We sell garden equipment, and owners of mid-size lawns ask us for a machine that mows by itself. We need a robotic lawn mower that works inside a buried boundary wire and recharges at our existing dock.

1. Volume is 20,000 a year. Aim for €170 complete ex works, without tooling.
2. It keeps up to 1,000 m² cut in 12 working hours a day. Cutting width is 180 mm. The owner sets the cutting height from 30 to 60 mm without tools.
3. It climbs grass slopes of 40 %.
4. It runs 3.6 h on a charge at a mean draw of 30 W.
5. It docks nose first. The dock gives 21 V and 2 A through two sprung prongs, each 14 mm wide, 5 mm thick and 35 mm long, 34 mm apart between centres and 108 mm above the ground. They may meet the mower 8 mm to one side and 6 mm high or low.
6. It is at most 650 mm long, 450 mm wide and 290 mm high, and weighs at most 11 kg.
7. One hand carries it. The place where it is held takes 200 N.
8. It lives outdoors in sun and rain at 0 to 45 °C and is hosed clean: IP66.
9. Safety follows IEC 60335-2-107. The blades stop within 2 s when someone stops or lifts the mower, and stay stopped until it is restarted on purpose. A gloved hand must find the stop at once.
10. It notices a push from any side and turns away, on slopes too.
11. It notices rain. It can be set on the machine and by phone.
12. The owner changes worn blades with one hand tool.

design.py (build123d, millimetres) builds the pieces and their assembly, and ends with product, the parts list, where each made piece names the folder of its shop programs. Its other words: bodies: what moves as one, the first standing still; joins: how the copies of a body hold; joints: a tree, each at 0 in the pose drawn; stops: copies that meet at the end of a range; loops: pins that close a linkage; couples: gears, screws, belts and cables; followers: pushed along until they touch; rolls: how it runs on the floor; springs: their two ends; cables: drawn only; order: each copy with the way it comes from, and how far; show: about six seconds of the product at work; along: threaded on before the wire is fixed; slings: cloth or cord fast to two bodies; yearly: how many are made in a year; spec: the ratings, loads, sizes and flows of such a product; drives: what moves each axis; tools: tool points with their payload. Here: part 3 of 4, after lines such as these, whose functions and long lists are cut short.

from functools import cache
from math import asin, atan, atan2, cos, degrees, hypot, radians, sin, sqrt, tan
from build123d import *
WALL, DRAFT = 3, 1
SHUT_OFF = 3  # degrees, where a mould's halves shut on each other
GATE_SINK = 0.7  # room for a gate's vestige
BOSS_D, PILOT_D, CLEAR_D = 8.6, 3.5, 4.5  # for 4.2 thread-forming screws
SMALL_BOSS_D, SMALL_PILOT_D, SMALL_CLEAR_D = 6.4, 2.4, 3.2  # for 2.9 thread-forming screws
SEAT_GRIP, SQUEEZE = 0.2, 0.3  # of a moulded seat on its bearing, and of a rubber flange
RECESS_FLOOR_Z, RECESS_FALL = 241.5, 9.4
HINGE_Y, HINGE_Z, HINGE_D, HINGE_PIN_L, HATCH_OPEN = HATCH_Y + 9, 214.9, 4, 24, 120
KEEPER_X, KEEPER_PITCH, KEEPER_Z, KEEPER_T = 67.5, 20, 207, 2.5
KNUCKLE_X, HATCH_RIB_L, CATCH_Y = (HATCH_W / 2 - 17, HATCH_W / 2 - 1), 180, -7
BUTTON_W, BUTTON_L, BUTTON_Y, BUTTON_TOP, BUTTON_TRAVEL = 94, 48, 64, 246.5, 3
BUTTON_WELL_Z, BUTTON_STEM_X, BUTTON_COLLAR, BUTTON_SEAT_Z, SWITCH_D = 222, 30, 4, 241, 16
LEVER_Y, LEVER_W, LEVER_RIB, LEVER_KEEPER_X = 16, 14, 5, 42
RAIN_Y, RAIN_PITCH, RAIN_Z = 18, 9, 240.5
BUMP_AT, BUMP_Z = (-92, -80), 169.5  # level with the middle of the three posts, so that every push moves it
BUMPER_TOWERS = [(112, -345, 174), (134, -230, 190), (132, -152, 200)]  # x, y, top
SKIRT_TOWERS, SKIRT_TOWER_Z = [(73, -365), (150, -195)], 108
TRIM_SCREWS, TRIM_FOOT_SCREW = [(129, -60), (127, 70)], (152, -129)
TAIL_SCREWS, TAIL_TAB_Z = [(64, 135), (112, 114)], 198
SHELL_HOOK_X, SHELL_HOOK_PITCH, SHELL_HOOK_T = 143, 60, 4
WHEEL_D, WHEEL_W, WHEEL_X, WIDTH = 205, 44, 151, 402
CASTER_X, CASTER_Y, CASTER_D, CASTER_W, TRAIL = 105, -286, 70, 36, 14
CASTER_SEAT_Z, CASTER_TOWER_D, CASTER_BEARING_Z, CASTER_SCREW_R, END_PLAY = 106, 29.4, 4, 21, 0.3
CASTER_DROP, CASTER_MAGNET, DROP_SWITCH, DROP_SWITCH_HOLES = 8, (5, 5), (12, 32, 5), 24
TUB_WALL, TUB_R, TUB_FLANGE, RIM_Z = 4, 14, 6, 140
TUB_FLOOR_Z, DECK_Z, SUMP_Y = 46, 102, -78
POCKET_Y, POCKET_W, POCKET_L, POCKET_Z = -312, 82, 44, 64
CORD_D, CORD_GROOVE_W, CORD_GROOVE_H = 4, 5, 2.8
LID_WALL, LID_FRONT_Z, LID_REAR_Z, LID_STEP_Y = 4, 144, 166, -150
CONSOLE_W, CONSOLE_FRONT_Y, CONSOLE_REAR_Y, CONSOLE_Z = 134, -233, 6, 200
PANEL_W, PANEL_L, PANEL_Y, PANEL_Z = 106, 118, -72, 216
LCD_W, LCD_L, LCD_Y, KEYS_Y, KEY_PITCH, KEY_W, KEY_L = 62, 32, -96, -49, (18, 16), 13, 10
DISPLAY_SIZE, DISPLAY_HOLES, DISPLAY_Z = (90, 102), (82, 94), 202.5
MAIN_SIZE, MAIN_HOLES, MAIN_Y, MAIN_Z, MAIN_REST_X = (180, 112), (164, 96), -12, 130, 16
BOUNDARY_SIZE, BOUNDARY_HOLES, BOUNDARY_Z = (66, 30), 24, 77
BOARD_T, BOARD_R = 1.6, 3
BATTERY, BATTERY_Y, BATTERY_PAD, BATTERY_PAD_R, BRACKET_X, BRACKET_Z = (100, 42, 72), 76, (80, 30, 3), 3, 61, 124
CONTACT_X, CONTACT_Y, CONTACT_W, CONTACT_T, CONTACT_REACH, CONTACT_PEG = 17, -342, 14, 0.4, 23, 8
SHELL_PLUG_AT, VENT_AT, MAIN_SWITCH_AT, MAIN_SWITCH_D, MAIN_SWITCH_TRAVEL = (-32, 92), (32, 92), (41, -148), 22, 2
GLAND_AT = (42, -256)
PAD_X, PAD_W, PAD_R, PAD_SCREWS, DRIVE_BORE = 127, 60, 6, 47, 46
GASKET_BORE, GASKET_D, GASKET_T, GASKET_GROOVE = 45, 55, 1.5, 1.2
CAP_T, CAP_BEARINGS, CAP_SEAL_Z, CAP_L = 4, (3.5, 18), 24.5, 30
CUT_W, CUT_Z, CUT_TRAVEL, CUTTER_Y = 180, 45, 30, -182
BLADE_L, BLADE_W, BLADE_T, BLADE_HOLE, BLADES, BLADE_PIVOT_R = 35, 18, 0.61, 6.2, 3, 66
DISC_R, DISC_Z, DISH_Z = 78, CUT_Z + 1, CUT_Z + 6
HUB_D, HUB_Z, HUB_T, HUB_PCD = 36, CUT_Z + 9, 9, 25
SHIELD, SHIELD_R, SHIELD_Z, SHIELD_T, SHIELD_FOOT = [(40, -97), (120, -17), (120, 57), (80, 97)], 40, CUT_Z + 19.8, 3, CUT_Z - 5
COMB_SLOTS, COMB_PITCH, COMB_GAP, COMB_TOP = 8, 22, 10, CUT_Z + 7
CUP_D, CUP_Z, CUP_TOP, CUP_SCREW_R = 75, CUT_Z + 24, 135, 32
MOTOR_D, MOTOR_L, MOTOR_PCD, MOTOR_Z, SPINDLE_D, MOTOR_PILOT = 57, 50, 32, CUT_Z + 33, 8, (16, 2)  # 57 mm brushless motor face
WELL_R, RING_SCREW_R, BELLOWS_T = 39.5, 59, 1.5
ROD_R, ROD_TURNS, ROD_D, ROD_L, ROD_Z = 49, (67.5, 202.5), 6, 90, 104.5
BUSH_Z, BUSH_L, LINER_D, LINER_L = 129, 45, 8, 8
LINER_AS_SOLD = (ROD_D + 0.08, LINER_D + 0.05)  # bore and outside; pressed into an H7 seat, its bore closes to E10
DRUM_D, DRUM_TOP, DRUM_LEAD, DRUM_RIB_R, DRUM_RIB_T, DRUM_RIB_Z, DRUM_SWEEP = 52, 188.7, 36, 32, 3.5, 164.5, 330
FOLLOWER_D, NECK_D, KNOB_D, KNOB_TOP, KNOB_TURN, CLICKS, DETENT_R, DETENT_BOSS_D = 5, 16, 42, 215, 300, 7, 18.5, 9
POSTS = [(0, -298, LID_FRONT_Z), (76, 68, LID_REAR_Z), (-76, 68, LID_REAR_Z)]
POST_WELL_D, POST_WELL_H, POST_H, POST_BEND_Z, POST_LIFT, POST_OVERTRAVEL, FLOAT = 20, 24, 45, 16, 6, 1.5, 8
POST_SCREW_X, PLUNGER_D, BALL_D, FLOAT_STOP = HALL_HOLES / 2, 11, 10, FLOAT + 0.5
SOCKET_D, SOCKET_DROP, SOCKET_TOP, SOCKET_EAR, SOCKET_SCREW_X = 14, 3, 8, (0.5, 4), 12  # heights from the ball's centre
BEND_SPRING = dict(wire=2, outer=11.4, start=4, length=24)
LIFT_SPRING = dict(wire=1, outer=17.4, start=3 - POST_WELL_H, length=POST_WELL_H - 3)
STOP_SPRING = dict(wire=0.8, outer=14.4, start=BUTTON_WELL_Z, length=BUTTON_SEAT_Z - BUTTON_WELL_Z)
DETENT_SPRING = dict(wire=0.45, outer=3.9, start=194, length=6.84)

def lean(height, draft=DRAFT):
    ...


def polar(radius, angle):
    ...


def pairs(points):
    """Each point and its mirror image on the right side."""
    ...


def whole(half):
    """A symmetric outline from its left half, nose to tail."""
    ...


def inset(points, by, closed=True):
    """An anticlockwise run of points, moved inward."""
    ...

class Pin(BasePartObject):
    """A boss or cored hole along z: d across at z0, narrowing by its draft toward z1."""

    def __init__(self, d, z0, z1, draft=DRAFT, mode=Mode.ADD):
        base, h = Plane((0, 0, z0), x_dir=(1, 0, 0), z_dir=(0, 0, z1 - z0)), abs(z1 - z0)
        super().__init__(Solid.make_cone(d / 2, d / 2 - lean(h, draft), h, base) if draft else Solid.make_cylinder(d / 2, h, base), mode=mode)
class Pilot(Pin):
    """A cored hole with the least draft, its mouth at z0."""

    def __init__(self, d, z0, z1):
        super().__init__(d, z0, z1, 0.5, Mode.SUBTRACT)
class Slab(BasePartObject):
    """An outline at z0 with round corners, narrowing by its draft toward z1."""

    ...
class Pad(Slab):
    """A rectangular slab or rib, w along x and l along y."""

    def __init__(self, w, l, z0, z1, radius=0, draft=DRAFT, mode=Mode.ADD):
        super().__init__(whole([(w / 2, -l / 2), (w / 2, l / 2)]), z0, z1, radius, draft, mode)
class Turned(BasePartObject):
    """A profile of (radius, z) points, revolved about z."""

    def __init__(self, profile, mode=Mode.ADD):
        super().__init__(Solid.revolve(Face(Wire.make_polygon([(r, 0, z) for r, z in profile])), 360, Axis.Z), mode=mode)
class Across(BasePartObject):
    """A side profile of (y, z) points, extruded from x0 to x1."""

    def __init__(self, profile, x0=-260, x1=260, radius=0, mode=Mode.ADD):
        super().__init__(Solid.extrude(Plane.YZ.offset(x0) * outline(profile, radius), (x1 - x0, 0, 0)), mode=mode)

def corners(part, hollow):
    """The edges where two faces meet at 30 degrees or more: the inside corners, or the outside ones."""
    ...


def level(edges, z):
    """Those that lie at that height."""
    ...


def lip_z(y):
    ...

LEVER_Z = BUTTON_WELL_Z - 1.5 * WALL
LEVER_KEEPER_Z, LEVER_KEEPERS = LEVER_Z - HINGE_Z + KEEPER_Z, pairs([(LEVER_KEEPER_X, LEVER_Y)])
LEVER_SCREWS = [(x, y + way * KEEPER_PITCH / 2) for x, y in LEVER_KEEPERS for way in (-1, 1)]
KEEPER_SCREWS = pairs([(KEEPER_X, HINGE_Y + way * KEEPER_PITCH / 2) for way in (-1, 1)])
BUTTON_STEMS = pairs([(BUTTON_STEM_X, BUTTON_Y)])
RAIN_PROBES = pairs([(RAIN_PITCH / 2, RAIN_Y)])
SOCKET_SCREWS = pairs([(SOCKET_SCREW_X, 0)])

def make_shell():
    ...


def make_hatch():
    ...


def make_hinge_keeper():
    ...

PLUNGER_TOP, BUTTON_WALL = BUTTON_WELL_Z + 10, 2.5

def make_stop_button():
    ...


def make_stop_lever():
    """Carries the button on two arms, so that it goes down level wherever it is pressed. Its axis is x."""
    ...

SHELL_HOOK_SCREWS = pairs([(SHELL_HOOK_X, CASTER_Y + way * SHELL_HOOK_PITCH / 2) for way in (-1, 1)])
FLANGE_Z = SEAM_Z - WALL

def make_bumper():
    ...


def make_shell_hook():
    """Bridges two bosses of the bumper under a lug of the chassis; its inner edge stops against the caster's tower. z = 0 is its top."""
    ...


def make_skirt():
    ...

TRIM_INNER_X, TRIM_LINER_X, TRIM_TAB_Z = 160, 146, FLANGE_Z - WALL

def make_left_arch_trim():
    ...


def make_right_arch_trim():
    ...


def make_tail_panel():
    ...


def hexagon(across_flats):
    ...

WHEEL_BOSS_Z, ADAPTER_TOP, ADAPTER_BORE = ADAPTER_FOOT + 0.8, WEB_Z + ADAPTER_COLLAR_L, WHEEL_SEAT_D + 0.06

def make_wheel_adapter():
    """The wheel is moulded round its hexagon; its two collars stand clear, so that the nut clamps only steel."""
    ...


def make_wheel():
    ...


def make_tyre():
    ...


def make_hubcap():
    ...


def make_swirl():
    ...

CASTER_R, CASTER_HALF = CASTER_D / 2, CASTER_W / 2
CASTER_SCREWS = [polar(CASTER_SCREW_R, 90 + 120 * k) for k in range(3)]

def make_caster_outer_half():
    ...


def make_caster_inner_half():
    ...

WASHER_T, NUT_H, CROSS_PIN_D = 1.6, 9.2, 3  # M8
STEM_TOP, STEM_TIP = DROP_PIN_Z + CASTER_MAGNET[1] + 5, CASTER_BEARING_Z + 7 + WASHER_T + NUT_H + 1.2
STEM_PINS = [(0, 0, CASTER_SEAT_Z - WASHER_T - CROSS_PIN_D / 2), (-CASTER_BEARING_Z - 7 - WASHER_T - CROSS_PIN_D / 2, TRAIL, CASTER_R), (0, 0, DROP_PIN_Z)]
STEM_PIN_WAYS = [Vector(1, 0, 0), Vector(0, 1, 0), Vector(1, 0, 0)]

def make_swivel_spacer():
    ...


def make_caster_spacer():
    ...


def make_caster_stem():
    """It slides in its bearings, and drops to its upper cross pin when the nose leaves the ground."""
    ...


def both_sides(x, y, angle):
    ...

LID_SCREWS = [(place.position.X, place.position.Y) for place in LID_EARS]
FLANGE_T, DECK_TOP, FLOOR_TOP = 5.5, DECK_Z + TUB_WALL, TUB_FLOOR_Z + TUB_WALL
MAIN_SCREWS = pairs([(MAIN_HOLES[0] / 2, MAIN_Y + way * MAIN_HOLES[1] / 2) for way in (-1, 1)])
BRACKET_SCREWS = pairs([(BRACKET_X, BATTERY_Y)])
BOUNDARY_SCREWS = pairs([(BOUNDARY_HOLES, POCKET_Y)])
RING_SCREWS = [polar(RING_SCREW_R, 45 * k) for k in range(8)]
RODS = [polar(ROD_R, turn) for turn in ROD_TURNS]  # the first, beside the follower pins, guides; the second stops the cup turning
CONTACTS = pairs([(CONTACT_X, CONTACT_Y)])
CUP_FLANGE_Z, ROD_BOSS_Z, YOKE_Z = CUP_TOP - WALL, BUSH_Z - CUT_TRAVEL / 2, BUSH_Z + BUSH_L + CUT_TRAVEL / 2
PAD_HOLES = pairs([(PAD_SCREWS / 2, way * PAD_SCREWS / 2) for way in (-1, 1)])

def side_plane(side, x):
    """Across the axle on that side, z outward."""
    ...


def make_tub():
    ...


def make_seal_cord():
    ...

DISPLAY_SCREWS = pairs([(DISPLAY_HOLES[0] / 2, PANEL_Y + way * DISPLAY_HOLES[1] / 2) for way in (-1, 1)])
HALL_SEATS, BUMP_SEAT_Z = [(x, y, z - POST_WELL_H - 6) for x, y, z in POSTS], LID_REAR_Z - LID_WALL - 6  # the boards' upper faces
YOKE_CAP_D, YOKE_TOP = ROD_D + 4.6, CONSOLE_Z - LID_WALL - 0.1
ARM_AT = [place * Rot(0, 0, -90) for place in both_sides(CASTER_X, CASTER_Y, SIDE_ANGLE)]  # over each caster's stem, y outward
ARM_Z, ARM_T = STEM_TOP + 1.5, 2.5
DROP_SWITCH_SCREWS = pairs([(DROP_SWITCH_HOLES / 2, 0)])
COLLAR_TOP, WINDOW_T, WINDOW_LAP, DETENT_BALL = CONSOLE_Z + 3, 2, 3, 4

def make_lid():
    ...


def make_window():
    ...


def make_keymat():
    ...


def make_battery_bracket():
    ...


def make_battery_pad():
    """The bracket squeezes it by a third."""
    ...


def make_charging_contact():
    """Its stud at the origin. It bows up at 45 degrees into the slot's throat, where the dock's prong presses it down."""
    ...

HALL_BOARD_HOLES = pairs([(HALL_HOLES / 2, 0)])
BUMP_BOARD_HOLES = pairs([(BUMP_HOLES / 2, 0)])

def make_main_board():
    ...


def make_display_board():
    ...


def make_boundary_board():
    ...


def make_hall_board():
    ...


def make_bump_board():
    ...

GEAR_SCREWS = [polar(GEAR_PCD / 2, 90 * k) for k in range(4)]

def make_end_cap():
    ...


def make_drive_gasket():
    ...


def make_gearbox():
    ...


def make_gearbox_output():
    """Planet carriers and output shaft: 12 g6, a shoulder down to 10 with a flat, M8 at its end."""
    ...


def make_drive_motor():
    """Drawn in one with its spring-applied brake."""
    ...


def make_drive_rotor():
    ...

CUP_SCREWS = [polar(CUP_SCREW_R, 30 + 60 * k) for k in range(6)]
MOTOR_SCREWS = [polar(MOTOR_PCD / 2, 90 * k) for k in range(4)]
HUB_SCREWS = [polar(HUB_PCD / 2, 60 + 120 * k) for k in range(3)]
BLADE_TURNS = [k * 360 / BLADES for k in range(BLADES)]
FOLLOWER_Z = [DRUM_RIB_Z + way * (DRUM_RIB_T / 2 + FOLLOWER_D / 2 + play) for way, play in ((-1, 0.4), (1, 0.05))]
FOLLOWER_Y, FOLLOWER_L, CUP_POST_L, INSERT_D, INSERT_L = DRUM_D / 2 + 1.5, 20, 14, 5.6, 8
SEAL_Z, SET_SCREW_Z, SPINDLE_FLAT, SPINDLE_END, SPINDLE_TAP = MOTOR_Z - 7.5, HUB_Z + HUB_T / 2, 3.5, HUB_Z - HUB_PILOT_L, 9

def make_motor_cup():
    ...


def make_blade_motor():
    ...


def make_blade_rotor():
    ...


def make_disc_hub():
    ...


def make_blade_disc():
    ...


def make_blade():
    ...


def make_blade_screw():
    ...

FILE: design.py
def shield_body(under=0):
    """Leaning sides and a bevelled top, so far under the shield's outer face."""
    top, bevel = SHIELD_Z + SHIELD_T - under, 7 - under * 0.6
    with BuildPart() as p:
        Slab(inset(whole(SHIELD), under), SHIELD_FOOT, top - bevel, SHIELD_R - under, SHUT_OFF)
        shoulder = under + lean(top - bevel - SHIELD_FOOT, SHUT_OFF)
        Slab(inset(whole(SHIELD), shoulder), top - bevel, top, SHIELD_R - shoulder, 45)
        fillet(corners(p.part, False).filter_by_position(Axis.Z, SHIELD_FOOT + 1, top + 1), 1.5 * SHIELD_T - under)
    return p.part


def comb_slots():
    """The grass stands up through them in front, and the clippings leave behind; they are too narrow for a finger."""
    with BuildPart() as p:
        with GridLocations(COMB_PITCH, 0, COMB_SLOTS, 1):
            Pad(COMB_GAP, 220, SHIELD_FOOT, COMB_TOP, draft=2)
        fillet(level(p.edges(), COMB_TOP).filter_by(Axis.Y), SHIELD_T)
    return p.part


def make_shield():
    top = SHIELD_Z + SHIELD_T
    with BuildPart() as p:
        add(shield_body())
        add([shield_body(SHIELD_T), comb_slots()], mode=Mode.SUBTRACT)
        Pin(46, SHIELD_Z, top, 0, Mode.SUBTRACT)
        Turned([(36.2, SHIELD_Z), (38.4, SHIELD_Z), (38.2, SHIELD_Z - 5.5), (36.4, SHIELD_Z - 5.5)])  # keeps the bellows' foot pressed between the screws
        fillet(level(corners(p.part, True), SHIELD_Z), SHIELD_T / 3)
        with Locations(*CUP_SCREWS):
            Pin(5.8, top, CUP_Z)
            Pin(SMALL_CLEAR_D, SHIELD_Z, CUP_Z, 0, Mode.SUBTRACT)
    return p.part


RING_Z = DECK_Z - BELLOWS_T + SQUEEZE - WALL
BELLOWS_ROOT, BELLOWS_CREST, BELLOWS_FOLDS = 38.6, 46, 3


def folds(root, crest, z0, z1, count):
    """The inner face of a bellows, upward."""
    return [(crest if k % 2 else root, z0 + (z1 - z0) * k / (2 * count)) for k in range(2 * count + 1)]


BELLOWS_FOOT, BELLOWS_TOP = SHIELD_Z + SHIELD_T, DECK_Z + SQUEEZE
BELLOWS_INSIDE = folds(BELLOWS_ROOT, BELLOWS_CREST, CUP_Z + 1.5, RING_Z + 1, BELLOWS_FOLDS)


def make_bellows():
    foot, top = BELLOWS_FOOT, BELLOWS_TOP
    with BuildPart() as p:
        Turned([(27, foot), (27, foot + BELLOWS_T), (BELLOWS_ROOT, foot + BELLOWS_T), *BELLOWS_INSIDE, (BELLOWS_ROOT, top), (54.5, top), (54.5, top - BELLOWS_T), (BELLOWS_ROOT + 2, top - BELLOWS_T),
                *((r + 2, z) for r, z in reversed(BELLOWS_INSIDE)), (BELLOWS_ROOT + 2, foot)])
        with Locations(*CUP_SCREWS):
            Pin(5.9, foot, foot + BELLOWS_T, 0, Mode.SUBTRACT)
    return p.part


def make_bellows_ring():
    inner, outer = BELLOWS_CREST + 2.5, RING_SCREW_R + 5
    with BuildPart() as p:
        Turned([(inner, RING_Z), (outer, RING_Z), (outer - 0.1, DECK_Z), (55, DECK_Z), (55, RING_Z + WALL), (inner, RING_Z + WALL)])
        Turned([(52, RING_Z), (54.2, RING_Z), (54, RING_Z - 4.5), (52.2, RING_Z - 4.5)])
        with Locations(*RING_SCREWS):
            Pin(CLEAR_D, DECK_Z, RING_Z, mode=Mode.SUBTRACT)
    return p.part


NECK_TOP, NECK_KEY, DRUM_WALL = KNOB_TOP - 5.7, (9, 7.4), 2.6
NECK_PIN_Z, NECK_PIN_L = YOKE_Z + WALL + 0.3 + CROSS_PIN_D / 2, 24


def make_drum_yoke():
    """Sits on the two rods and carries the drum by its cross pin, so that the drum stays in place with the lid off."""
    along, across = polar(ROD_R, (ROD_TURNS[1] - ROD_TURNS[0]) / 2)
    with BuildPart() as p:
        with Locations(Rot(0, 0, sum(ROD_TURNS) / 2 - 90)):
            Slab(whole([(13, -16), (across + 8, along - 6), (across + 8, along + 8)]), YOKE_Z, YOKE_Z + WALL, 6)
        Pin(NECK_D + 0.5, YOKE_Z, YOKE_Z + WALL, 0, Mode.SUBTRACT)
        with Locations(*RODS):
            Pin(YOKE_CAP_D, YOKE_Z + WALL, YOKE_TOP - 0.6)
            Pin(YOKE_CAP_D - 0.12, YOKE_TOP - 0.6, YOKE_TOP, 45)
            Pilot(ROD_D + 0.2, YOKE_Z, ROD_Z + ROD_L)
            Pin(ROD_D + 1.4, YOKE_Z, YOKE_Z + 0.7, 45, Mode.SUBTRACT)
    return p.part


def neck_pin_bore(reach=NECK_PIN_L / 2):
    return Solid.make_cylinder(CROSS_PIN_D / 2 - 0.02, reach + NECK_D / 2 + 1, Plane((-NECK_D / 2 - 1, 0, NECK_PIN_Z), z_dir=(1, 0, 0)))


def rib_z(turn):
    """The middle of the drum's rib, so many degrees from the follower pins."""
    return DRUM_RIB_Z - DRUM_LEAD * turn / 360


def helical(r0, r1, turns, low, high):
    """A loft through radial rectangles; low and high give their heights at each turn."""
    return Solid.make_loft([Wire.make_polygon([(*polar(r, 90 + turn), z(turn)) for r, z in ((r0, low), (r1, low), (r1, high), (r0, high))]) for turn in turns])


def under_rib(r0, r1, lift):
    """All that lies under the drum's helical lower edge, and under the steep return that closes it."""
    half = DRUM_SWEEP / 2
    back = lambda turn: rib_z(half) + (rib_z(-half) - rib_z(half)) * (turn - half) / (360 - DRUM_SWEEP) + lift
    return [helical(r0, r1, [DRUM_SWEEP * (k / 33 - 0.5) for k in range(34)], lambda turn: 130, lambda turn: rib_z(turn) + lift),
            helical(r0, r1, [half + (360 - DRUM_SWEEP) * k / 6 for k in range(7)], lambda turn: 130, back)]

@cache
def make_height_drum():
    r, foot, ceiling = DRUM_D / 2, rib_z(DRUM_SWEEP / 2) - DRUM_RIB_T, DRUM_TOP - DRUM_WALL
    with BuildPart() as p:
        Pin(DRUM_D, foot, DRUM_TOP, 0.7)
        Pin(DRUM_D - 2 * DRUM_WALL, foot, ceiling, 0.7, Mode.SUBTRACT)
        fillet(corners(p.part, True), DRUM_WALL / 2)
        fillet(level(corners(p.part, False), DRUM_TOP), 1.5 * DRUM_WALL)
        for part in under_rib(r - 8, r + 8, -0.6):
            add(part, mode=Mode.SUBTRACT)
        sweep_turns = [(DRUM_SWEEP - 2) * (k / 33 - 0.5) for k in range(34)]
        add(helical(r - 1.4, DRUM_RIB_R, sweep_turns, lambda turn: rib_z(turn) - DRUM_RIB_T / 2, lambda turn: rib_z(turn) + DRUM_RIB_T / 2))
        fillet(corners(p.part, True).filter_by(lambda edge: edge.length > 20 and hypot((edge @ 0.5).X, (edge @ 0.5).Y) > r - 1), DRUM_WALL / 2)
        # neck with a key for the knob
        Turned([(0, DRUM_TOP), (NECK_D / 2 + 0.1, DRUM_TOP), (NECK_D / 2 - 0.04, COLLAR_TOP - 0.7), (NECK_D / 2 - 0.7, COLLAR_TOP), (0, COLLAR_TOP)])
        Pad(*NECK_KEY, COLLAR_TOP, NECK_TOP, 1.5)
        Pin(NECK_D - 4.6, ceiling, COLLAR_TOP - 2.3, mode=Mode.SUBTRACT)
        Pilot(SMALL_PILOT_D, NECK_TOP, COLLAR_TOP - 1.4)
        add(neck_pin_bore(), mode=Mode.SUBTRACT)
    return p.part


KNOB_FOOT, KNOB_SEAT, NOTCH_H = COLLAR_TOP + 0.3, NECK_TOP + 2.5, 1.8
KNOB_BORE, KNOB_LUG_H = 2 * DETENT_R - 2.6, 2.8
DETENT_Z = KNOB_FOOT + NOTCH_H - DETENT_BALL / sqrt(2)


def knob_notches():
    """One for every 5 mm of cutting height."""
    with BuildPart() as p:
        with PolarLocations(0, CLICKS, 90 - KNOB_TURN / 2, KNOB_TURN, endpoint=True):
            Across([(-NOTCH_H - 0.5, KNOB_FOOT - 0.5), (NOTCH_H + 0.5, KNOB_FOOT - 0.5), (0, KNOB_FOOT + NOTCH_H)], DETENT_R - 3, KNOB_D / 2 + 1)
    return p.part


def knob_lug():
    """The end stop: its hollow ends meet the detent's boss at the first and the last click, before the follower pins can leave the rib."""
    ends = [90 - KNOB_TURN / 2, 90 + KNOB_TURN / 2]
    with BuildPart() as p:
        Pin(KNOB_D, KNOB_FOOT, KNOB_FOOT - KNOB_LUG_H)
        Slab([(0, 0), *(polar(KNOB_D, end) for end in ends)], KNOB_FOOT, CONSOLE_Z, draft=0, mode=Mode.INTERSECT)
        Pin(KNOB_BORE, KNOB_FOOT, CONSOLE_Z, -DRAFT, Mode.SUBTRACT)
        with Locations(*(polar(DETENT_R, end) for end in ends)):
            Pin(DETENT_BOSS_D, KNOB_FOOT, CONSOLE_Z, -DRAFT, Mode.SUBTRACT)
    return p.part


def make_knob():
    ceiling = KNOB_TOP - 2.4
    with BuildPart() as p:
        Pin(KNOB_D, KNOB_FOOT, KNOB_TOP - 1)
        Pin(KNOB_D - 0.4, KNOB_TOP - 1, KNOB_TOP, 45)
        with PolarLocations(KNOB_D / 2 + 4.6, 10, -72):  # finger flutes
            Pin(12, KNOB_TOP, KNOB_FOOT + 3, mode=Mode.SUBTRACT)
        Pin(KNOB_BORE, KNOB_FOOT, ceiling, mode=Mode.SUBTRACT)
        Pin(NECK_D + 6.8, ceiling, COLLAR_TOP)  # thrust ring, which also covers the O-ring
        Pin(NECK_D + 1.4, COLLAR_TOP, ceiling, mode=Mode.SUBTRACT)
        Pin(NECK_D - 1.6, ceiling, COLLAR_TOP)
        with PolarLocations(NECK_D / 2, 4):
            Pad(4, 1.8, ceiling, COLLAR_TOP + 1)
        Pad(NECK_KEY[0] + 0.15, NECK_KEY[1] + 0.15, COLLAR_TOP, NECK_TOP, 1.5, mode=Mode.SUBTRACT)
        Pad(NECK_KEY[0] - 0.3, 3.8, NECK_TOP, NECK_TOP + GATE_SINK, 0.5, 0, Mode.SUBTRACT)  # for the drum's gate, either way round
        Pin(SMALL_CLEAR_D, NECK_TOP, KNOB_SEAT, 0, Mode.SUBTRACT)
        Pin(7.4, KNOB_TOP, KNOB_SEAT, mode=Mode.SUBTRACT)
        add(knob_notches(), mode=Mode.SUBTRACT)
        add(knob_lug())
        with Locations((0, 7 - KNOB_D / 2)):  # pointer
            Pad(1.4, 8, KNOB_TOP - 0.5, KNOB_TOP, draft=0, mode=Mode.SUBTRACT)
    return p.part


# ---------------------------------------------------------------- shell posts: z = 0 on the lid

SPIGOT_D, SPIGOT_L = BEND_SPRING["outer"] - 2 * BEND_SPRING["wire"] + 0.3, 7
SPRING_TOP = BEND_SPRING["start"] + BEND_SPRING["length"]
CAP_FLANGE, CAP_COLLAR_D, CAP_TOP = 3, 19, 8
BOOT_SEAT_D, BOOT_SEAT_Z = 13, SPRING_TOP + 2
BOOT_GROOVE_D, BOOT_GROOVE_TOP = 16.6, CAP_FLANGE + 2.5  # in the cap's collar, for the lip in the boot's foot


def make_plunger():
    foot, shoulder = -POST_WELL_H, BEND_SPRING["start"]
    with BuildPart() as p:
        Pin(POST_WELL_D - 1, foot, foot + 3, 0)
        Pin(PLUNGER_D + 0.3, foot + 3, shoulder, 0.5)
        Pin(SPIGOT_D, shoulder, shoulder + SPIGOT_L - 0.6, 0)
        Pin(SPIGOT_D, shoulder + SPIGOT_L - 0.6, shoulder + SPIGOT_L, 45)
        Pilot(5.22, foot, foot + 10)  # magnet 5 x 10
        Pilot(4.4, foot, shoulder - 1)
        Pilot(2.6, shoulder - 1, shoulder + SPIGOT_L - 2.5)
    return p.part


def make_post_cap():
    stop, guide_top = 3 - POST_WELL_H + POST_LIFT + POST_OVERTRAVEL, BEND_SPRING["start"] - 0.5  # the shell's hooks catch before the plunger meets this stop
    with BuildPart() as p:
        Slab([(POST_SCREW_X + 4.5, -4), (POST_SCREW_X + 4.5, 4), (7, 14.5), (-7, 14.5), (-POST_SCREW_X - 4.5, 4), (-POST_SCREW_X - 4.5, -4), (-7, -14.5), (7, -14.5)], 0, CAP_FLANGE, 4, 0)
        Pin(BOOT_GROOVE_D, CAP_FLANGE, BOOT_GROOVE_TOP, 0)
        Pin(CAP_COLLAR_D, BOOT_GROOVE_TOP, CAP_TOP)
        Pin(14.6, 0, stop, 0.5)
        Pin(PLUNGER_D + 0.55, stop, guide_top, 0.5, Mode.SUBTRACT)
        Pin(BEND_SPRING["outer"] + 2.2, CAP_TOP, guide_top, mode=Mode.SUBTRACT)
        Turned([(10.9, 0), (13, 0), (13, 1.15), (10.9, 1.15)], Mode.SUBTRACT)  # O-ring 22 x 1.5
        with GridLocations(2 * POST_SCREW_X, 0, 2, 1):
            Pin(SMALL_CLEAR_D, 0, CAP_FLANGE, 0, Mode.SUBTRACT)
    return p.part


def ball_head_core(start=SPRING_TOP - SPIGOT_L - 1):
    return Turned([(0, start), (2.4, start), (2.4, SPRING_TOP - SPIGOT_L), (2.28, BOOT_SEAT_Z + 3), (1.9, BOOT_SEAT_Z + 5), (1.75, POST_H + 1.5), (0, POST_H + 1.5)], Mode.PRIVATE)


def make_ball_head():
    foot, r = SPRING_TOP - SPIGOT_L, SPIGOT_D / 2
    with BuildPart() as p:
        Turned([(0, foot), (r - 0.6, foot), (r, foot + 0.6), (r, SPRING_TOP), (8, SPRING_TOP + 0.05), (8, BOOT_SEAT_Z - 0.05), (BOOT_SEAT_D / 2, BOOT_SEAT_Z), (BOOT_SEAT_D / 2, BOOT_SEAT_Z + 3.5),
                (BOOT_SEAT_D / 2 + 0.8, BOOT_SEAT_Z + 3.55), (BOOT_SEAT_D / 2 + 0.8, BOOT_SEAT_Z + 4.3), (3.2, BOOT_SEAT_Z + 6), (3.2, POST_H), (0, POST_H)])
        with Locations((0, 0, POST_H)):
            Sphere(BALL_D / 2)
        add(ball_head_core(), mode=Mode.SUBTRACT)
    return p.part


BOOT_CUFF_R, BOOT_LIP_R, BOOT_LIP_TOP = CAP_COLLAR_D / 2 - 0.55, BOOT_GROOVE_D / 2 - 0.15, BOOT_GROOVE_TOP - 0.1
BOOT_FOLDS = folds(BOOT_CUFF_R, 12.3, CAP_TOP + 0.5, SPRING_TOP + 0.5, 3)
BOOT_INSIDE = [(BOOT_LIP_R, CAP_FLANGE), (BOOT_LIP_R, BOOT_LIP_TOP), (BOOT_CUFF_R, BOOT_LIP_TOP), *BOOT_FOLDS, (8.6, BOOT_SEAT_Z), (BOOT_SEAT_D / 2 - 0.15, BOOT_SEAT_Z + 0.1), (BOOT_SEAT_D / 2 - 0.15, BOOT_SEAT_Z + 3.4)]


def make_post_boot():
    with BuildPart() as p:
        Turned([*BOOT_INSIDE, (8.3, BOOT_SEAT_Z + 3.4), (8.4, BOOT_SEAT_Z + 1.3), (9.4, BOOT_SEAT_Z + 1.2), *((r + 1.4, z) for r, z in reversed([(BOOT_CUFF_R, CAP_FLANGE), *BOOT_FOLDS]))])
    return p.part


def make_post_socket():
    """Its ball's centre at the origin."""
    with BuildPart() as p:
        Pin(SOCKET_D, SOCKET_EAR[0], -SOCKET_DROP)
        Pin(SOCKET_D, SOCKET_EAR[0], SOCKET_TOP, 5)
        Pad(2 * SOCKET_SCREW_X + 8, 9, *SOCKET_EAR, 4)
        Sphere(BALL_D / 2 + 0.03, mode=Mode.SUBTRACT)
        Pin(BALL_D + 0.6, -SOCKET_DROP, -SOCKET_DROP + 1, 45, Mode.SUBTRACT)
        with Locations(*SOCKET_SCREWS):
            Pin(SMALL_CLEAR_D, *SOCKET_EAR, mode=Mode.SUBTRACT)
    return p.part


def coil(wire, outer, start, length):
    """A coil spring at its fitted length."""
    with BuildPart() as p:
        Turned([(outer / 2 - wire, 0), (outer / 2, 0), (outer / 2, length), (outer / 2 - wire, length)])
    return p.part


def make_bend_spring():
    return coil(**BEND_SPRING)


def make_lift_spring():
    return coil(**LIFT_SPRING)


def make_stop_spring():
    return coil(**STOP_SPRING)


def make_detent_spring():
    return coil(**DETENT_SPRING)


# ---------------------------------------------------------------- bought parts

def ring(bore, outside, z0, z1):
    with BuildPart() as p:
        Turned([(bore / 2, z0), (outside / 2, z0), (outside / 2, z1), (bore / 2, z1)])
    return p.part


def screw(d, length, head, high, tip=0.0, key=0.0):
    """A pan or button head screw with a cross recess, or a socket for that key."""
    r = d / 2
    with BuildPart() as p:
        Turned([(0, -length), (0.35 if tip else r * 0.78, -length), (r, (tip or d * 0.12) - length), (r, 0), (head / 2, 0), (head / 2, high * (0.2 if key else 0.55)), (head * 0.4, high * (0.65 if key else 0.85)), (head * 0.3, high), (0, high)])
        if key:
            Slab(hexagon(key), high, high * 0.3, draft=0, mode=Mode.SUBTRACT)
        else:
            with PolarLocations(0, 2, 0, 180):
                Pad(d * 0.9, d * 0.22, high, high * 0.35, draft=0, mode=Mode.SUBTRACT)
    return p.part


def nut(d, across_flats, high, collar=0.0):
    with BuildPart() as p:
        Slab(hexagon(across_flats), 0, high, draft=0)
        if collar:
            Pin(across_flats - 0.8, high, high + collar, 20)
        Pin(d, 0, high + collar, 0, Mode.SUBTRACT)
    return p.part


def dowel(d, length):
    r, c = d / 2, d / 10
    with BuildPart() as p:
        Turned([(0, 0), (r - c, 0), (r, c), (r, length - c), (r - c, length), (0, length)])
    return p.part


def o_ring(bore, cord):
    with BuildPart() as p:
        Torus((bore + cord) / 2, cord / 2)
    return p.part


def raceway(bore, outside, width, play=0):
    """Profile of the inner ring's outside, with the groove that its balls run in."""
    r = (bore + 0.32 * (outside - bore)) / 2
    return [(r + play, width / 2 - 1.5 + play / 2), (r - 0.7 + play, width / 2 - 0.7 + play / 2), (r - 0.7 + play, width / 2 + 0.7 - play / 2), (r + play, width / 2 + 1.5 - play / 2)]


def bearing_inner(bore, outside, width):
    race = raceway(bore, outside, width)
    with BuildPart() as p:
        Turned([(bore / 2, 0), (race[0][0], 0), *race, (race[0][0], width), (bore / 2, width)])
    return p.part


def bearing_outer(bore, outside, width):
    """Outer ring with its balls and seals."""
    race, r = raceway(bore, outside, width, 0.03), outside / 2
    with BuildPart() as p:
        Turned([(race[0][0], 0.3), (r - 1.5, 0.3), (r - 1.5, 0), (r, 0), (r, width), (r - 1.5, width), (r - 1.5, width - 0.3), (race[0][0], width - 0.3), *reversed(race)])
    return p.part


def lip_seal(bore, outside, width):
    r0, r1 = bore / 2, outside / 2
    with BuildPart() as p:
        Turned([(r1, 0), (r1, width), (r0 + 0.8, width), (r0 - 0.1, 1.5), (r0 + 0.6, 0.6), (r0 + 1.5, 0.8), (r0 + 1.8, width - 1.4), (r1 - 1.2, width - 1.4), (r1 - 1.2, 0)])
    return p.part


def make_set_screw():
    with BuildPart() as p:
        Turned([(0, -10), (1.55, -10), (2, -9.5), (2, 0), (0, 0)])
        Slab(hexagon(2), 0, -2.5, draft=0, mode=Mode.SUBTRACT)
    return p.part


def make_ball():
    with BuildPart() as p:
        Sphere(DETENT_BALL / 2)
    return p.part


def make_battery():
    """Ten upright 18650 cells in two rows, between end plates, in a shrink sleeve."""
    w, l, h = BATTERY
    with BuildPart() as p:
        for z0, z1 in ((0, 3), (h - 4, h)):
            Pad(w, l, z0, z1, 9, 0)
        fillet(level(edges(), 0) + level(edges(), h), 1.5)
        Pad(w - 12, l - 6, 0, h, 6, 0)
        with GridLocations((w - 20) / 4, l - 20, 5, 2):
            Pin(19, 3, h - 4, 0)
    return p.part


def make_lcd():
    with BuildPart() as p:
        Pad(LCD_W + 6, LCD_L + 6, 0, 5.5, 1, 0)
        for z0, z1 in ((0, 1.5), (5.5, 5.2)):
            Pad(LCD_W, LCD_L, z0, z1, draft=0, mode=Mode.SUBTRACT)
    return p.part


SWITCH_L = 26


def make_stop_switch():
    """Panel switch for a 16 hole; z = 0 is the panel's face."""
    with BuildPart() as p:
        Turned([(0, -SWITCH_L), (7, -SWITCH_L), (7, -12), (SWITCH_D / 2, -12), (SWITCH_D / 2, 0), (9.5, 0), (9.5, 1.5), (8.5, 3), (5.05, 3), (5.05, -8), (0, -8)])
    return p.part


def make_stop_plunger():
    with BuildPart() as p:
        Pin(10, -4, PLUNGER_TOP - BUTTON_WELL_Z, 0)
    return p.part


MAIN_SWITCH_L = 35


def make_main_switch():
    """Panel switch for a 22 hole; z = 0 is the panel's face."""
    r = MAIN_SWITCH_D / 2
    with BuildPart() as p:
        Turned([(0, -MAIN_SWITCH_L), (9.5, -MAIN_SWITCH_L), (9.5, -14), (r, -14), (r, 0), (12.5, 0), (12.5, 1), (11, 2.5), (8.05, 2.5), (8.05, -10), (0, -10)])
    return p.part


def make_main_switch_button():
    with BuildPart() as p:
        Pin(16, -10, 3, 0)
    return p.part


M12_TAIL, PLUG_OUTLET = 13, (34, 26)


def make_shell_socket():
    """M12 socket for an M16 hole; z = 0 is the panel's face."""
    with BuildPart() as p:
        Turned([(0, -M12_TAIL), (8, -M12_TAIL), (8, 3), (6, 3), (6, 14), (4.2, 14), (4.2, 6), (0, 6)])
        Slab(hexagon(20), 0, 3, draft=0)
    return p.part


def make_shell_plug():
    """Angled M12 plug, drawn in one with its coupling nut."""
    reach, high = PLUG_OUTLET
    with BuildPart() as p:
        Turned([(0, 6), (4.1, 6), (4.1, 14), (6, 14), (6, 7), (7.5, 7), (7.5, 16), (9.5, 16), (9.5, high + 7), (7.5, high + 9), (0, high + 9)])
        with Locations(Plane((0, 0, high), z_dir=(1, 0, 0))):
            Pin(16, 0, reach, 2)
    return p.part


def make_gland():
    """M12 cable gland, its insert tightened on the cable; z = 0 is the panel's face."""
    with BuildPart() as p:
        Turned([(0, -8), (6, -8), (6, 5.5), (8.35, 5.5), (8.35, 16.5), (6, 22), (0, 22)])
        Slab(hexagon(15), 0, 3.5, draft=0)
        Pin(6.5, -8, 10, 0, Mode.SUBTRACT)
        Pin(3.2, 10, 22, 0, Mode.SUBTRACT)
    return p.part


def make_drop_switch():
    """Potted Hall switch, its lead toward -y."""
    l, w, h = DROP_SWITCH
    with BuildPart() as p:
        Pad(w, l, 0, h, 2, 0)
        with Locations(*DROP_SWITCH_SCREWS):
            Pin(SMALL_CLEAR_D, 0, h, 0, Mode.SUBTRACT)
    return p.part


def make_vent():
    with BuildPart() as p:
        Pin(12, -10, 0, 0)
        Slab(hexagon(16), 0, 2.5, draft=0)
        Pin(15.5, 2.5, 6, 10)
        Pin(7, -10, 2, 0, Mode.SUBTRACT)
    return p.part


def make_terminal():
    """Ring terminal for M3, its barrel toward +y."""
    with BuildPart() as p:
        Pin(7, 0, 0.8, 0)
        with Locations((0, 5.5)):
            Pad(3.4, 7, 0, 0.8, draft=0)
        with Locations((0, 7)):
            Pad(3.4, 4, 0, 2.8, draft=0)
        Pin(SMALL_CLEAR_D, 0, 0.8, 0, Mode.SUBTRACT)
    return p.part


# ---------------------------------------------------------------- places

SIDES = (1, -1)
DOWN, CUTTER = Rot(180, 0, 0), Pos(0, CUTTER_Y, 0)
WHEEL_AT, DRIVE_AT = ([side_plane(side, x) for side in SIDES] for x in (WHEEL_X, PAD_X))
SWIVEL_AT = [Pos(side * CASTER_X, CASTER_Y, 0) for side in SIDES]
ROLLER_AT = [at * Location(Plane((0, TRAIL, CASTER_R), x_dir=(0, 1, 0), z_dir=(1, 0, 0))) for at in SWIVEL_AT]
POST_AT = [Pos(*at) for at in POSTS]
BLADE_AT = [CUTTER * Location((*polar(BLADE_PIVOT_R, turn), CUT_Z), turn) for turn in BLADE_TURNS]
HALL_AT = [Location((x, y, z - BOARD_T), 180 if y > 0 else 0) for x, y, z in HALL_SEATS]
BUMP_BOARD_AT = Location((*BUMP_AT, BUMP_SEAT_Z - BOARD_T), -90)
DROP_SWITCH_AT = [at * Pos(0, 0, ARM_Z + ARM_T) for at in ARM_AT]
SHELL_HOOK_AT = [at * Pos(0, 0, FLANGE_Z) for at in both_sides(SHELL_HOOK_X, CASTER_Y, 0)]
BEARING_608, BEARING_6901 = (8, 22, 7), (12, 24, 6)
SWIVEL_BEARINGS = [at * Pos(0, 0, z) for at in SWIVEL_AT for z in (CASTER_SEAT_Z, RIM_Z - 7)]
ROLLER_BEARINGS = [at * Pos(0, 0, z) for at in ROLLER_AT for z in (-CASTER_BEARING_Z - 7, CASTER_BEARING_Z)]
WHEEL_BEARINGS = [at * Pos(0, 0, z) for at in DRIVE_AT for z in CAP_BEARINGS]
WHEEL_WASHER_Z, WHEEL_WASHER_T = ADAPTER_TOP, 2
CATCH_GAP = 0.3


def on(points, z, turn=Pos()):
    return [Pos(x, y, z) * turn for x, y, *_ in points]


if __name__ == "__main__":
    long_screw, small_screw = screw(4.2, 16, 8, 3.4, 3.36), screw(2.9, 9.5, 5.5, 2.4, 2.32)
    medium_screw, lock_nut, washer, large_washer = screw(2.9, 13, 5.5, 2.4, 2.32), nut(8, 13, 6.8, NUT_H - 6.8), ring(8.4, 16, 0, WASHER_T), ring(4.3, 12, 0, 1)
    inner_608, outer_608, inner_6901, outer_6901 = bearing_inner(*BEARING_608), bearing_outer(*BEARING_608), bearing_inner(*BEARING_6901), bearing_outer(*BEARING_6901)
    wheel, tyre, hubcap, swirl, adapter = make_wheel(), make_tyre(), make_hubcap(), make_swirl(), make_wheel_adapter()
    end_cap, gasket, gearbox, output, motor, rotor = make_end_cap(), make_drive_gasket(), make_gearbox(), make_gearbox_output(), make_drive_motor(), make_drive_rotor()
    stem, outer_half, inner_half = make_caster_stem(), make_caster_outer_half(), make_caster_inner_half()
    plunger, post_cap, ball_head, boot, socket = make_plunger(), make_post_cap(), make_ball_head(), make_post_boot(), make_post_socket()
    blade, blade_screw, contact, hall_board, keeper, terminal = make_blade(), make_blade_screw(), make_charging_contact(), make_hall_board(), make_hinge_keeper(), make_terminal()
    gear_screw, motor_screw, disc_screw, stud, probe = screw(3, 10, 5.5, 3, key=2.5), screw(5, 10, 9.5, 2.75, key=3), screw(4, 10, 7.6, 2.2, key=2.5), screw(3, 12, 5.6, 2.4), screw(3, 10, 5.6, 2.4)
    small_nut = nut(3, 5.5, 2.4, 1.6)

    assembly = Compound(children=[
        Pos() * make_tub(),  # Tub-1
        Pos(0, 0, RIM_Z - CORD_GROOVE_H / 2) * make_seal_cord(),  # Seal cord-1
        Pos() * make_lid(),  # Lid-1
        *[at * long_screw for at in on(LID_SCREWS, LID_FRONT_Z)],  # Lid screw
        *[at * Pos(0, 0, (GASKET_GROOVE - GASKET_T) / 2) * gasket for at in DRIVE_AT],  # Drive gasket
        *[at * end_cap for at in DRIVE_AT],  # End cap
        *[at * hole * long_screw for at in DRIVE_AT for hole in on(PAD_HOLES, CAP_T)],  # End cap screw
        *[at * hole * gear_screw for at in DRIVE_AT for hole in on(GEAR_SCREWS, CAP_T)],  # Gearbox screw
        *[at * hole * o_ring(3, 1) for at in DRIVE_AT for hole in on(GEAR_SCREWS, 0.4)],  # Gearbox O-ring
        *[at * gearbox for at in DRIVE_AT],  # Gearbox
        *[at * output for at in DRIVE_AT],  # Gearbox output
        *[at * motor for at in DRIVE_AT],  # Drive motor
        *[at * rotor for at in DRIVE_AT],  # Drive rotor
        *[at * outer_6901 for at in WHEEL_BEARINGS],  # Wheel bearing outer ring
        *[at * inner_6901 for at in WHEEL_BEARINGS],  # Wheel bearing inner ring
        *[at * Pos(0, 0, CAP_SEAL_Z) * lip_seal(12, 24, 5) for at in DRIVE_AT],  # Wheel oil seal
        *[at * adapter for at in WHEEL_AT],  # Wheel adapter
        *[at * wheel for at in WHEEL_AT],  # Wheel
        *[at * tyre for at in WHEEL_AT],  # Tyre
        *[at * Pos(0, 0, WHEEL_WASHER_Z) * ring(8.4, 24, 0, WHEEL_WASHER_T) for at in WHEEL_AT],  # Wheel washer
        *[at * Pos(0, 0, WHEEL_WASHER_Z + WHEEL_WASHER_T) * lock_nut for at in WHEEL_AT],  # Wheel nut
        *[at * hubcap for at in WHEEL_AT],  # Hubcap
        *[at * swirl for at in WHEEL_AT],  # Swirl trim
        *[at * stem for at in SWIVEL_AT],  # Caster stem
        *[at * Location(Plane(Vector(pin) - way * 7, z_dir=way)) * dowel(CROSS_PIN_D, 14) for at in SWIVEL_AT for pin, way in zip(STEM_PINS, STEM_PIN_WAYS)],  # Caster cross pin
        *[at * outer_608 for at in SWIVEL_BEARINGS],  # Swivel bearing outer ring
        *[at * inner_608 for at in SWIVEL_BEARINGS],  # Swivel bearing inner ring
        *[at * Pos(0, 0, z) * washer for at in SWIVEL_AT for z in (CASTER_SEAT_Z - WASHER_T, RIM_Z)],  # Swivel washer
        *[at * Pos(0, 0, CASTER_SEAT_Z + 7) * make_swivel_spacer() for at in SWIVEL_AT],  # Swivel spacer
        *[at * Pos(0, 0, -CASTER_BEARING_Z) * make_caster_spacer() for at in ROLLER_AT],  # Caster spacer
        *[at * Pos(0, 0, STEM_TOP - CASTER_MAGNET[1]) * dowel(*CASTER_MAGNET) for at in SWIVEL_AT],  # Caster magnet
        *[at * make_drop_switch() for at in DROP_SWITCH_AT],  # Drop switch
        *[at * hole * medium_screw for at in DROP_SWITCH_AT for hole in on(DROP_SWITCH_SCREWS, DROP_SWITCH[2])],  # Drop switch screw
        *[at * make_gland() for at in on(pairs([GLAND_AT]), LID_FRONT_Z)],  # Gland
        *[at * nut(12, 18, 6) for at in on(pairs([GLAND_AT]), RIM_Z, DOWN)],  # Gland nut
        *[at * outer_half for at in ROLLER_AT],  # Caster outer half
        *[at * Rot(0, 180, 0) * inner_half for at in ROLLER_AT],  # Caster inner half
        *[at * hole * small_screw for at in ROLLER_AT for hole in on(CASTER_SCREWS, -WALL, DOWN)],  # Caster screw
        *[at * outer_608 for at in ROLLER_BEARINGS],  # Caster bearing outer ring
        *[at * inner_608 for at in ROLLER_BEARINGS],  # Caster bearing inner ring
        *[at * Pos(0, 0, z) * washer for at in ROLLER_AT for z in (-CASTER_BEARING_Z - 7 - WASHER_T, CASTER_BEARING_Z + 7)],  # Caster washer
        *[at * Pos(0, 0, CASTER_BEARING_Z + 7 + WASHER_T) * lock_nut for at in ROLLER_AT],  # Caster nut
        *[CUTTER * at * dowel(ROD_D, ROD_L) for at in on(RODS, ROD_Z)],  # Guide rod
        CUTTER * make_motor_cup(),  # Motor cup-1
        *[CUTTER * Pos(*RODS[0], z) * ring(*LINER_AS_SOLD, 0, LINER_L) for z in (BUSH_Z, BUSH_Z + BUSH_L - LINER_L)],  # Bush liner
        CUTTER * Pos(0, 0, SEAL_Z) * lip_seal(8, 16 + SEAT_GRIP, 5),  # Spindle seal-1
        CUTTER * Pos(0, 0, MOTOR_Z - 0.95) * o_ring(43, 2.5),  # Motor O-ring-1
        CUTTER * make_blade_motor(),  # Blade motor-1
        CUTTER * make_blade_rotor(),  # Blade rotor-1
        *[CUTTER * at * ring(5.7, 10, 0, 1) for at in on(MOTOR_SCREWS, MOTOR_Z - WALL - 1)],  # Sealing washer
        *[CUTTER * at * motor_screw for at in on(MOTOR_SCREWS, MOTOR_Z - WALL - 1, DOWN)],  # Motor screw
        *[CUTTER * Pos(0, FOLLOWER_Y, z) * Rot(-90, 0, 0) * dowel(FOLLOWER_D, FOLLOWER_L) for z in FOLLOWER_Z],  # Follower pin
        CUTTER * make_bellows(),  # Bellows-1
        CUTTER * make_bellows_ring(),  # Bellows ring-1
        *[CUTTER * at * long_screw for at in on(RING_SCREWS, RING_Z, DOWN)],  # Ring screw
        CUTTER * make_shield(),  # Shield-1
        *[CUTTER * at * medium_screw for at in on(CUP_SCREWS, SHIELD_Z, DOWN)],  # Shield screw
        CUTTER * Pos(0, 0, HUB_Z) * make_disc_hub(),  # Disc hub-1
        CUTTER * Pos(SPINDLE_FLAT + 10, 0, SET_SCREW_Z) * Rot(0, 90, 0) * make_set_screw(),  # Hub set screw-1
        CUTTER * Pos(0, 0, SPINDLE_END - 1) * large_washer,  # Spindle washer-1
        CUTTER * Pos(0, 0, SPINDLE_END - 1) * DOWN * screw(4, 8, 7.6, 2.2, key=2.5),  # Spindle screw-1
        CUTTER * make_blade_disc(),  # Blade disc-1
        *[CUTTER * at * disc_screw for at in on(HUB_SCREWS, DISH_Z, DOWN)],  # Disc screw
        *[at * Pos(0, 0, DISC_Z - CUT_Z) * ring(4, INSERT_D + 0.04, 0, INSERT_L) for at in BLADE_AT],  # Blade insert
        *[at * blade for at in BLADE_AT],  # Blade
        *[at * blade_screw for at in BLADE_AT],  # Blade screw
        CUTTER * make_height_drum(),  # Height drum-1
        CUTTER * make_drum_yoke(),  # Drum yoke-1
        CUTTER * Pos(-NECK_PIN_L / 2, 0, NECK_PIN_Z) * Rot(0, 90, 0) * dowel(CROSS_PIN_D, NECK_PIN_L),  # Neck pin-1
        CUTTER * Pos(0, 0, COLLAR_TOP - 1.4) * o_ring(16, 2),  # Neck O-ring-1
        CUTTER * Pos(0, DETENT_R, DETENT_SPRING["start"]) * make_detent_spring(),  # Detent spring-1
        CUTTER * Pos(0, DETENT_R, DETENT_Z) * make_ball(),  # Detent ball-1
        CUTTER * make_knob(),  # Knob-1
        CUTTER * Pos(0, 0, KNOB_SEAT) * small_screw,  # Knob screw-1
        Pos(0, BATTERY_Y, FLOOR_TOP) * make_battery(),  # Battery-1
        Pos(0, BATTERY_Y, FLOOR_TOP + BATTERY[2]) * make_battery_pad(),  # Battery pad-1
        Pos(0, BATTERY_Y, BRACKET_Z) * make_battery_bracket(),  # Battery bracket-1
        *[at * long_screw for at in on(BRACKET_SCREWS, BRACKET_Z + WALL)],  # Bracket screw
        Pos(0, MAIN_Y, MAIN_Z) * make_main_board(),  # Main board-1
        *[at * small_screw for at in on(MAIN_SCREWS, MAIN_Z + BOARD_T)],  # Main board screw
        Pos(0, POCKET_Y, BOUNDARY_Z) * make_boundary_board(),  # Boundary board-1
        *[at * small_screw for at in on(BOUNDARY_SCREWS, BOUNDARY_Z + BOARD_T)],  # Boundary board screw
        *[at * hall_board for at in HALL_AT],  # Hall board
        *[at * hole * small_screw for at in HALL_AT for hole in on(HALL_BOARD_HOLES, 0, DOWN)],  # Hall board screw
        BUMP_BOARD_AT * make_bump_board(),  # Bump board-1
        *[BUMP_BOARD_AT * hole * small_screw for hole in on(BUMP_BOARD_HOLES, 0, DOWN)],  # Bump board screw
        Pos(0, PANEL_Y, DISPLAY_Z) * make_display_board(),  # Display board-1

        *[at * small_screw for at in on(DISPLAY_SCREWS, DISPLAY_Z, DOWN)],  # Display board screw
        Pos(0, LCD_Y, DISPLAY_Z + BOARD_T) * make_lcd(),  # LCD-1
        Pos(0, KEYS_Y, DISPLAY_Z + BOARD_T) * make_keymat(),  # Keymat-1
        Pos(0, LCD_Y, PANEL_Z - WINDOW_T) * make_window(),  # Window-1
        *[at * contact for at in on(CONTACTS, DECK_Z)],  # Charging contact
        *[at * stud for at in on(CONTACTS, DECK_Z - CONTACT_T, DOWN)],  # Contact stud
        *[at * o_ring(4, 1.5) for at in on(CONTACTS, DECK_Z + 0.575)],  # Stud O-ring
        *[at * terminal for at in on(CONTACTS, DECK_TOP)],  # Contact terminal
        *[at * ring(3.2, 7, 0, 0.5) for at in on(CONTACTS, DECK_TOP + 0.8)],  # Contact wave washer
        *[at * small_nut for at in on(CONTACTS, DECK_TOP + 1.3)],  # Contact nut
        Pos(*SHELL_PLUG_AT, LID_REAR_Z) * make_shell_socket(),  # Shell socket-1
        Pos(*SHELL_PLUG_AT, LID_REAR_Z - LID_WALL) * DOWN * nut(16, 24, 8),  # Shell socket nut-1
        Pos(*SHELL_PLUG_AT, LID_REAR_Z) * make_shell_plug(),  # Shell plug-1
        Pos(*VENT_AT, LID_REAR_Z) * make_vent(),  # Vent-1
        Pos(*VENT_AT, LID_REAR_Z - LID_WALL) * DOWN * nut(12, 18, 6),  # Vent nut-1
        Pos(*MAIN_SWITCH_AT, CONSOLE_Z) * make_main_switch(),  # Main switch-1
        Pos(*MAIN_SWITCH_AT, CONSOLE_Z) * make_main_switch_button(),  # Main switch button-1
        Pos(*MAIN_SWITCH_AT, CONSOLE_Z - LID_WALL) * DOWN * nut(MAIN_SWITCH_D, 25, 3),  # Main switch nut-1
        *[at * plunger for at in POST_AT],  # Plunger
        *[at * Pos(0, 0, -POST_WELL_H) * dowel(5, 10) for at in POST_AT],  # Lift magnet
        *[at * Pos(0, 0, LIFT_SPRING["start"]) * make_lift_spring() for at in POST_AT],  # Lift spring
        *[at * Pos(0, 0, 0.575) * o_ring(22, 1.5) for at in POST_AT],  # Post O-ring
        *[at * post_cap for at in POST_AT],  # Post cap
        *[at * hole * medium_screw for at in POST_AT for hole in on(HALL_BOARD_HOLES, CAP_FLANGE)],  # Post screw
        *[at * Pos(0, 0, BEND_SPRING["start"]) * make_bend_spring() for at in POST_AT],  # Bend spring
        *[at * ball_head for at in POST_AT],  # Ball head
        *[at * boot for at in POST_AT],  # Post boot
        *[at * Pos(0, 0, POST_H) * socket for at in POST_AT],  # Post socket
        *[at * hole * small_screw for at in POST_AT for hole in on(SOCKET_SCREWS, POST_H + SOCKET_EAR[0], DOWN)],  # Socket screw
        Pos() * make_shell(),  # Shell-1
        Pos(*BUMP_AT, BUMP_Z) * dowel(10, 5),  # Bump magnet-1
        Pos() * make_bumper(),  # Bumper-1
        *[Pos(x, y, top - WALL) * DOWN * long_screw for x, y, top in pairs(BUMPER_TOWERS)],  # Bumper screw
        *[at * make_shell_hook() for at in SHELL_HOOK_AT],  # Shell hook
        *[at * long_screw for at in on(SHELL_HOOK_SCREWS, FLANGE_Z - SHELL_HOOK_T, DOWN)],  # Hook screw
        Pos() * make_skirt(),  # Skirt-1
        *[at * long_screw for at in on(pairs(SKIRT_TOWERS), SKIRT_TOWER_Z - WALL, DOWN)],  # Skirt screw
        Pos() * make_left_arch_trim(),  # Left arch trim-1
        Pos() * make_right_arch_trim(),  # Right arch trim-1
        *[Pos(x, y, z) * DOWN * long_screw for x, y, z in pairs([*((x, y, lip_z(y) - WALL - 0.4) for x, y in TRIM_SCREWS), (*TRIM_FOOT_SCREW, TRIM_TAB_Z)])],  # Trim screw
        Pos() * make_tail_panel(),  # Tail panel-1
        *[at * long_screw for at in on(pairs(TAIL_SCREWS), TAIL_TAB_Z - WALL, DOWN)],  # Tail screw
        Pos() * make_hatch(),  # Hatch-1
        *[Pos(side * KNUCKLE_X[0], HINGE_Y, HINGE_Z) * Rot(0, side * 90, 0) * dowel(HINGE_D, HINGE_PIN_L) for side in SIDES],  # Hinge pin
        *[at * keeper for at in (*on(pairs([(KEEPER_X, HINGE_Y)]), KEEPER_Z), *on(LEVER_KEEPERS, LEVER_KEEPER_Z))],  # Hinge keeper
        *[at * small_screw for at in (*on(KEEPER_SCREWS, KEEPER_Z - KEEPER_T, DOWN), *on(LEVER_SCREWS, LEVER_KEEPER_Z - KEEPER_T, DOWN))],  # Keeper screw
        *[Pos(0, CATCH_Y, z) * dowel(6, 3) for z in (RECESS_FLOOR_Z - 3, RECESS_FLOOR_Z + CATCH_GAP)],  # Catch magnet
        Pos(0, BUTTON_Y, 0) * make_stop_button(),  # Stop button-1
        *[at * make_stop_spring() for at in on(BUTTON_STEMS, BUTTON_WELL_Z)],  # Stop spring
        Pos(0, LEVER_Y, LEVER_Z) * make_stop_lever(),  # Stop lever-1
        *[at * long_screw for at in on(BUTTON_STEMS, LEVER_Z - WALL / 2, DOWN)],  # Button screw
        Pos(0, BUTTON_Y, BUTTON_WELL_Z) * make_stop_switch(),  # Stop switch-1
        Pos(0, BUTTON_Y, BUTTON_WELL_Z) * make_stop_plunger(),  # Stop plunger-1
        Pos(0, BUTTON_Y, BUTTON_WELL_Z - WALL) * DOWN * nut(SWITCH_D, 19, 3),  # Switch nut-1
        *[at * probe for at in on(RAIN_PROBES, RAIN_Z - 3.5)],  # Rain probe
        *[at * terminal for at in on(RAIN_PROBES, RAIN_Z - 6.5, DOWN)],  # Probe terminal
        *[at * small_nut for at in on(RAIN_PROBES, RAIN_Z - 7.3, DOWN)],  # Probe nut
    ])


# ---------------------------------------------------------------- product

GREY, BLACK, DARK, RED = "#8b8986 plastic", "#26272a plastic", "#55565a plastic", "#c8281e plastic"
X, Y, Z = [1, 0, 0], [0, 1, 0], [0, 0, 1]
ABOVE, BELOW = [0, 0, 1], [0, 0, -1]
HANDS = ("left", "right")
GEARMOTOR = "42 mm brushless motor 18 V 20 W with Hall sensors, spring-applied brake 0.05 N m and three-stage planetary gearbox 100:1"
BLADE_MOTOR = "57 mm brushless motor 18 V 50 W with Hall sensors and two ball bearings"
STOP_SWITCH = "sealed push switch 16 mm IP67 with potted leads, two contacts that open, 24 V 1 A"
MAIN_SWITCH = "sealed latching push switch 22 mm IP67, 24 V 20 A"
POST_TILT = round(degrees(asin(FLOAT / (POST_H - POST_BEND_Z))))
FLOAT_TURN = round(degrees(FLOAT / (POSTS[1][1] - POSTS[0][1])), 1)
SEATED = {f"lift {n}": 0 for n in (1, 2, 3)}
CENTRED = {"bump 1": 0, "sway 1": 0, "sway 2": 0, **SEATED}


def made(folder, material, finish, **more):
    return {"folder": folder, "material": material, "finish": finish, **more}


def bought(name, finish="stainless steel", **more):
    return {"bought": name, "finish": finish, **more}


def thread(male, d, pitch, start, end):
    return {"male": male, "d": d, "pitch": pitch, "from": list(start), "to": list(end)}


def copies(name, *numbers):
    return [f"{name}-{n}" for n in numbers]


def every(name, count):
    return copies(name, *range(1, count + 1))


def share(name, k, each=1):
    """The copies of a piece that belong to the k-th of several like units."""
    return copies(name, *range(k * each + 1, (k + 1) * each + 1))


def one(name, k):
    return f"{name}-{k + 1}"


def put(names, way=None, travel=0, **more):
    return {"put": [names] if isinstance(names, str) else names, **({"from": way, "travel": travel} if way else {}), **more}


def bearing(name, k):
    return [one(f"{name} bearing outer ring", k), one(f"{name} bearing inner ring", k)]


pieces = {
    "Shell": made("shell", "ASA", GREY),
    "Hatch": made("hatch", "ASA", GREY),
    "Bumper": made("bumper", "ASA", BLACK),
    "Skirt": made("skirt", "ASA", "#303133 plastic"),
    "Left arch trim": made("left_arch_trim", "ASA", DARK),
    "Right arch trim": made("right_arch_trim", "ASA", DARK),
    "Tail panel": made("tail_panel", "ASA", "#77767a plastic"),
    "Stop button": made("stop_button", "ASA", RED),
    "Stop lever": made("stop_lever", "PA6-GF30", BLACK),
    "Shell hook": made("shell_hook", "PA6-GF30", BLACK),
    "Hinge keeper": made("hinge_keeper", "acetal (POM)", BLACK),
    "Tub": made("tub", "PC-ABS", BLACK),
    "Lid": made("lid", "PC-ABS", BLACK),
    "Window": made("window", "PC", "clear"),
    "Keymat": made("keymat", "silicone", "light grey rubber"),
    "Battery bracket": made("battery_bracket", "PP-GF30", BLACK),
    "Battery pad": made("battery_pad", "foam", "dark grey rubber"),
    "Charging contact": made("charging_contact", "phosphor bronze", "nickel", flexible=True),
    "Main board": made("main_board", "FR4", "green"),
    "Display board": made("display_board", "FR4", "green"),
    "Boundary board": made("boundary_board", "FR4", "green"),
    "Hall board": made("hall_board", "FR4", "green"),
    "Bump board": made("bump_board", "FR4", "green"),
    "End cap": made("end_cap", "PA6-GF30", BLACK),
    "Drive gasket": made("drive_gasket", "rubber EPDM", "black rubber"),
    "Wheel adapter": made("wheel_adapter", "sintered stainless steel", "stainless steel"),
    "Wheel": made("wheel", "PP-GF30", BLACK),
    "Tyre": made("tyre", "TPE", "#333335 rubber"),
    "Hubcap": made("hubcap", "ASA", "#3a3b3e plastic"),
    "Swirl trim": made("swirl", "ASA", GREY),
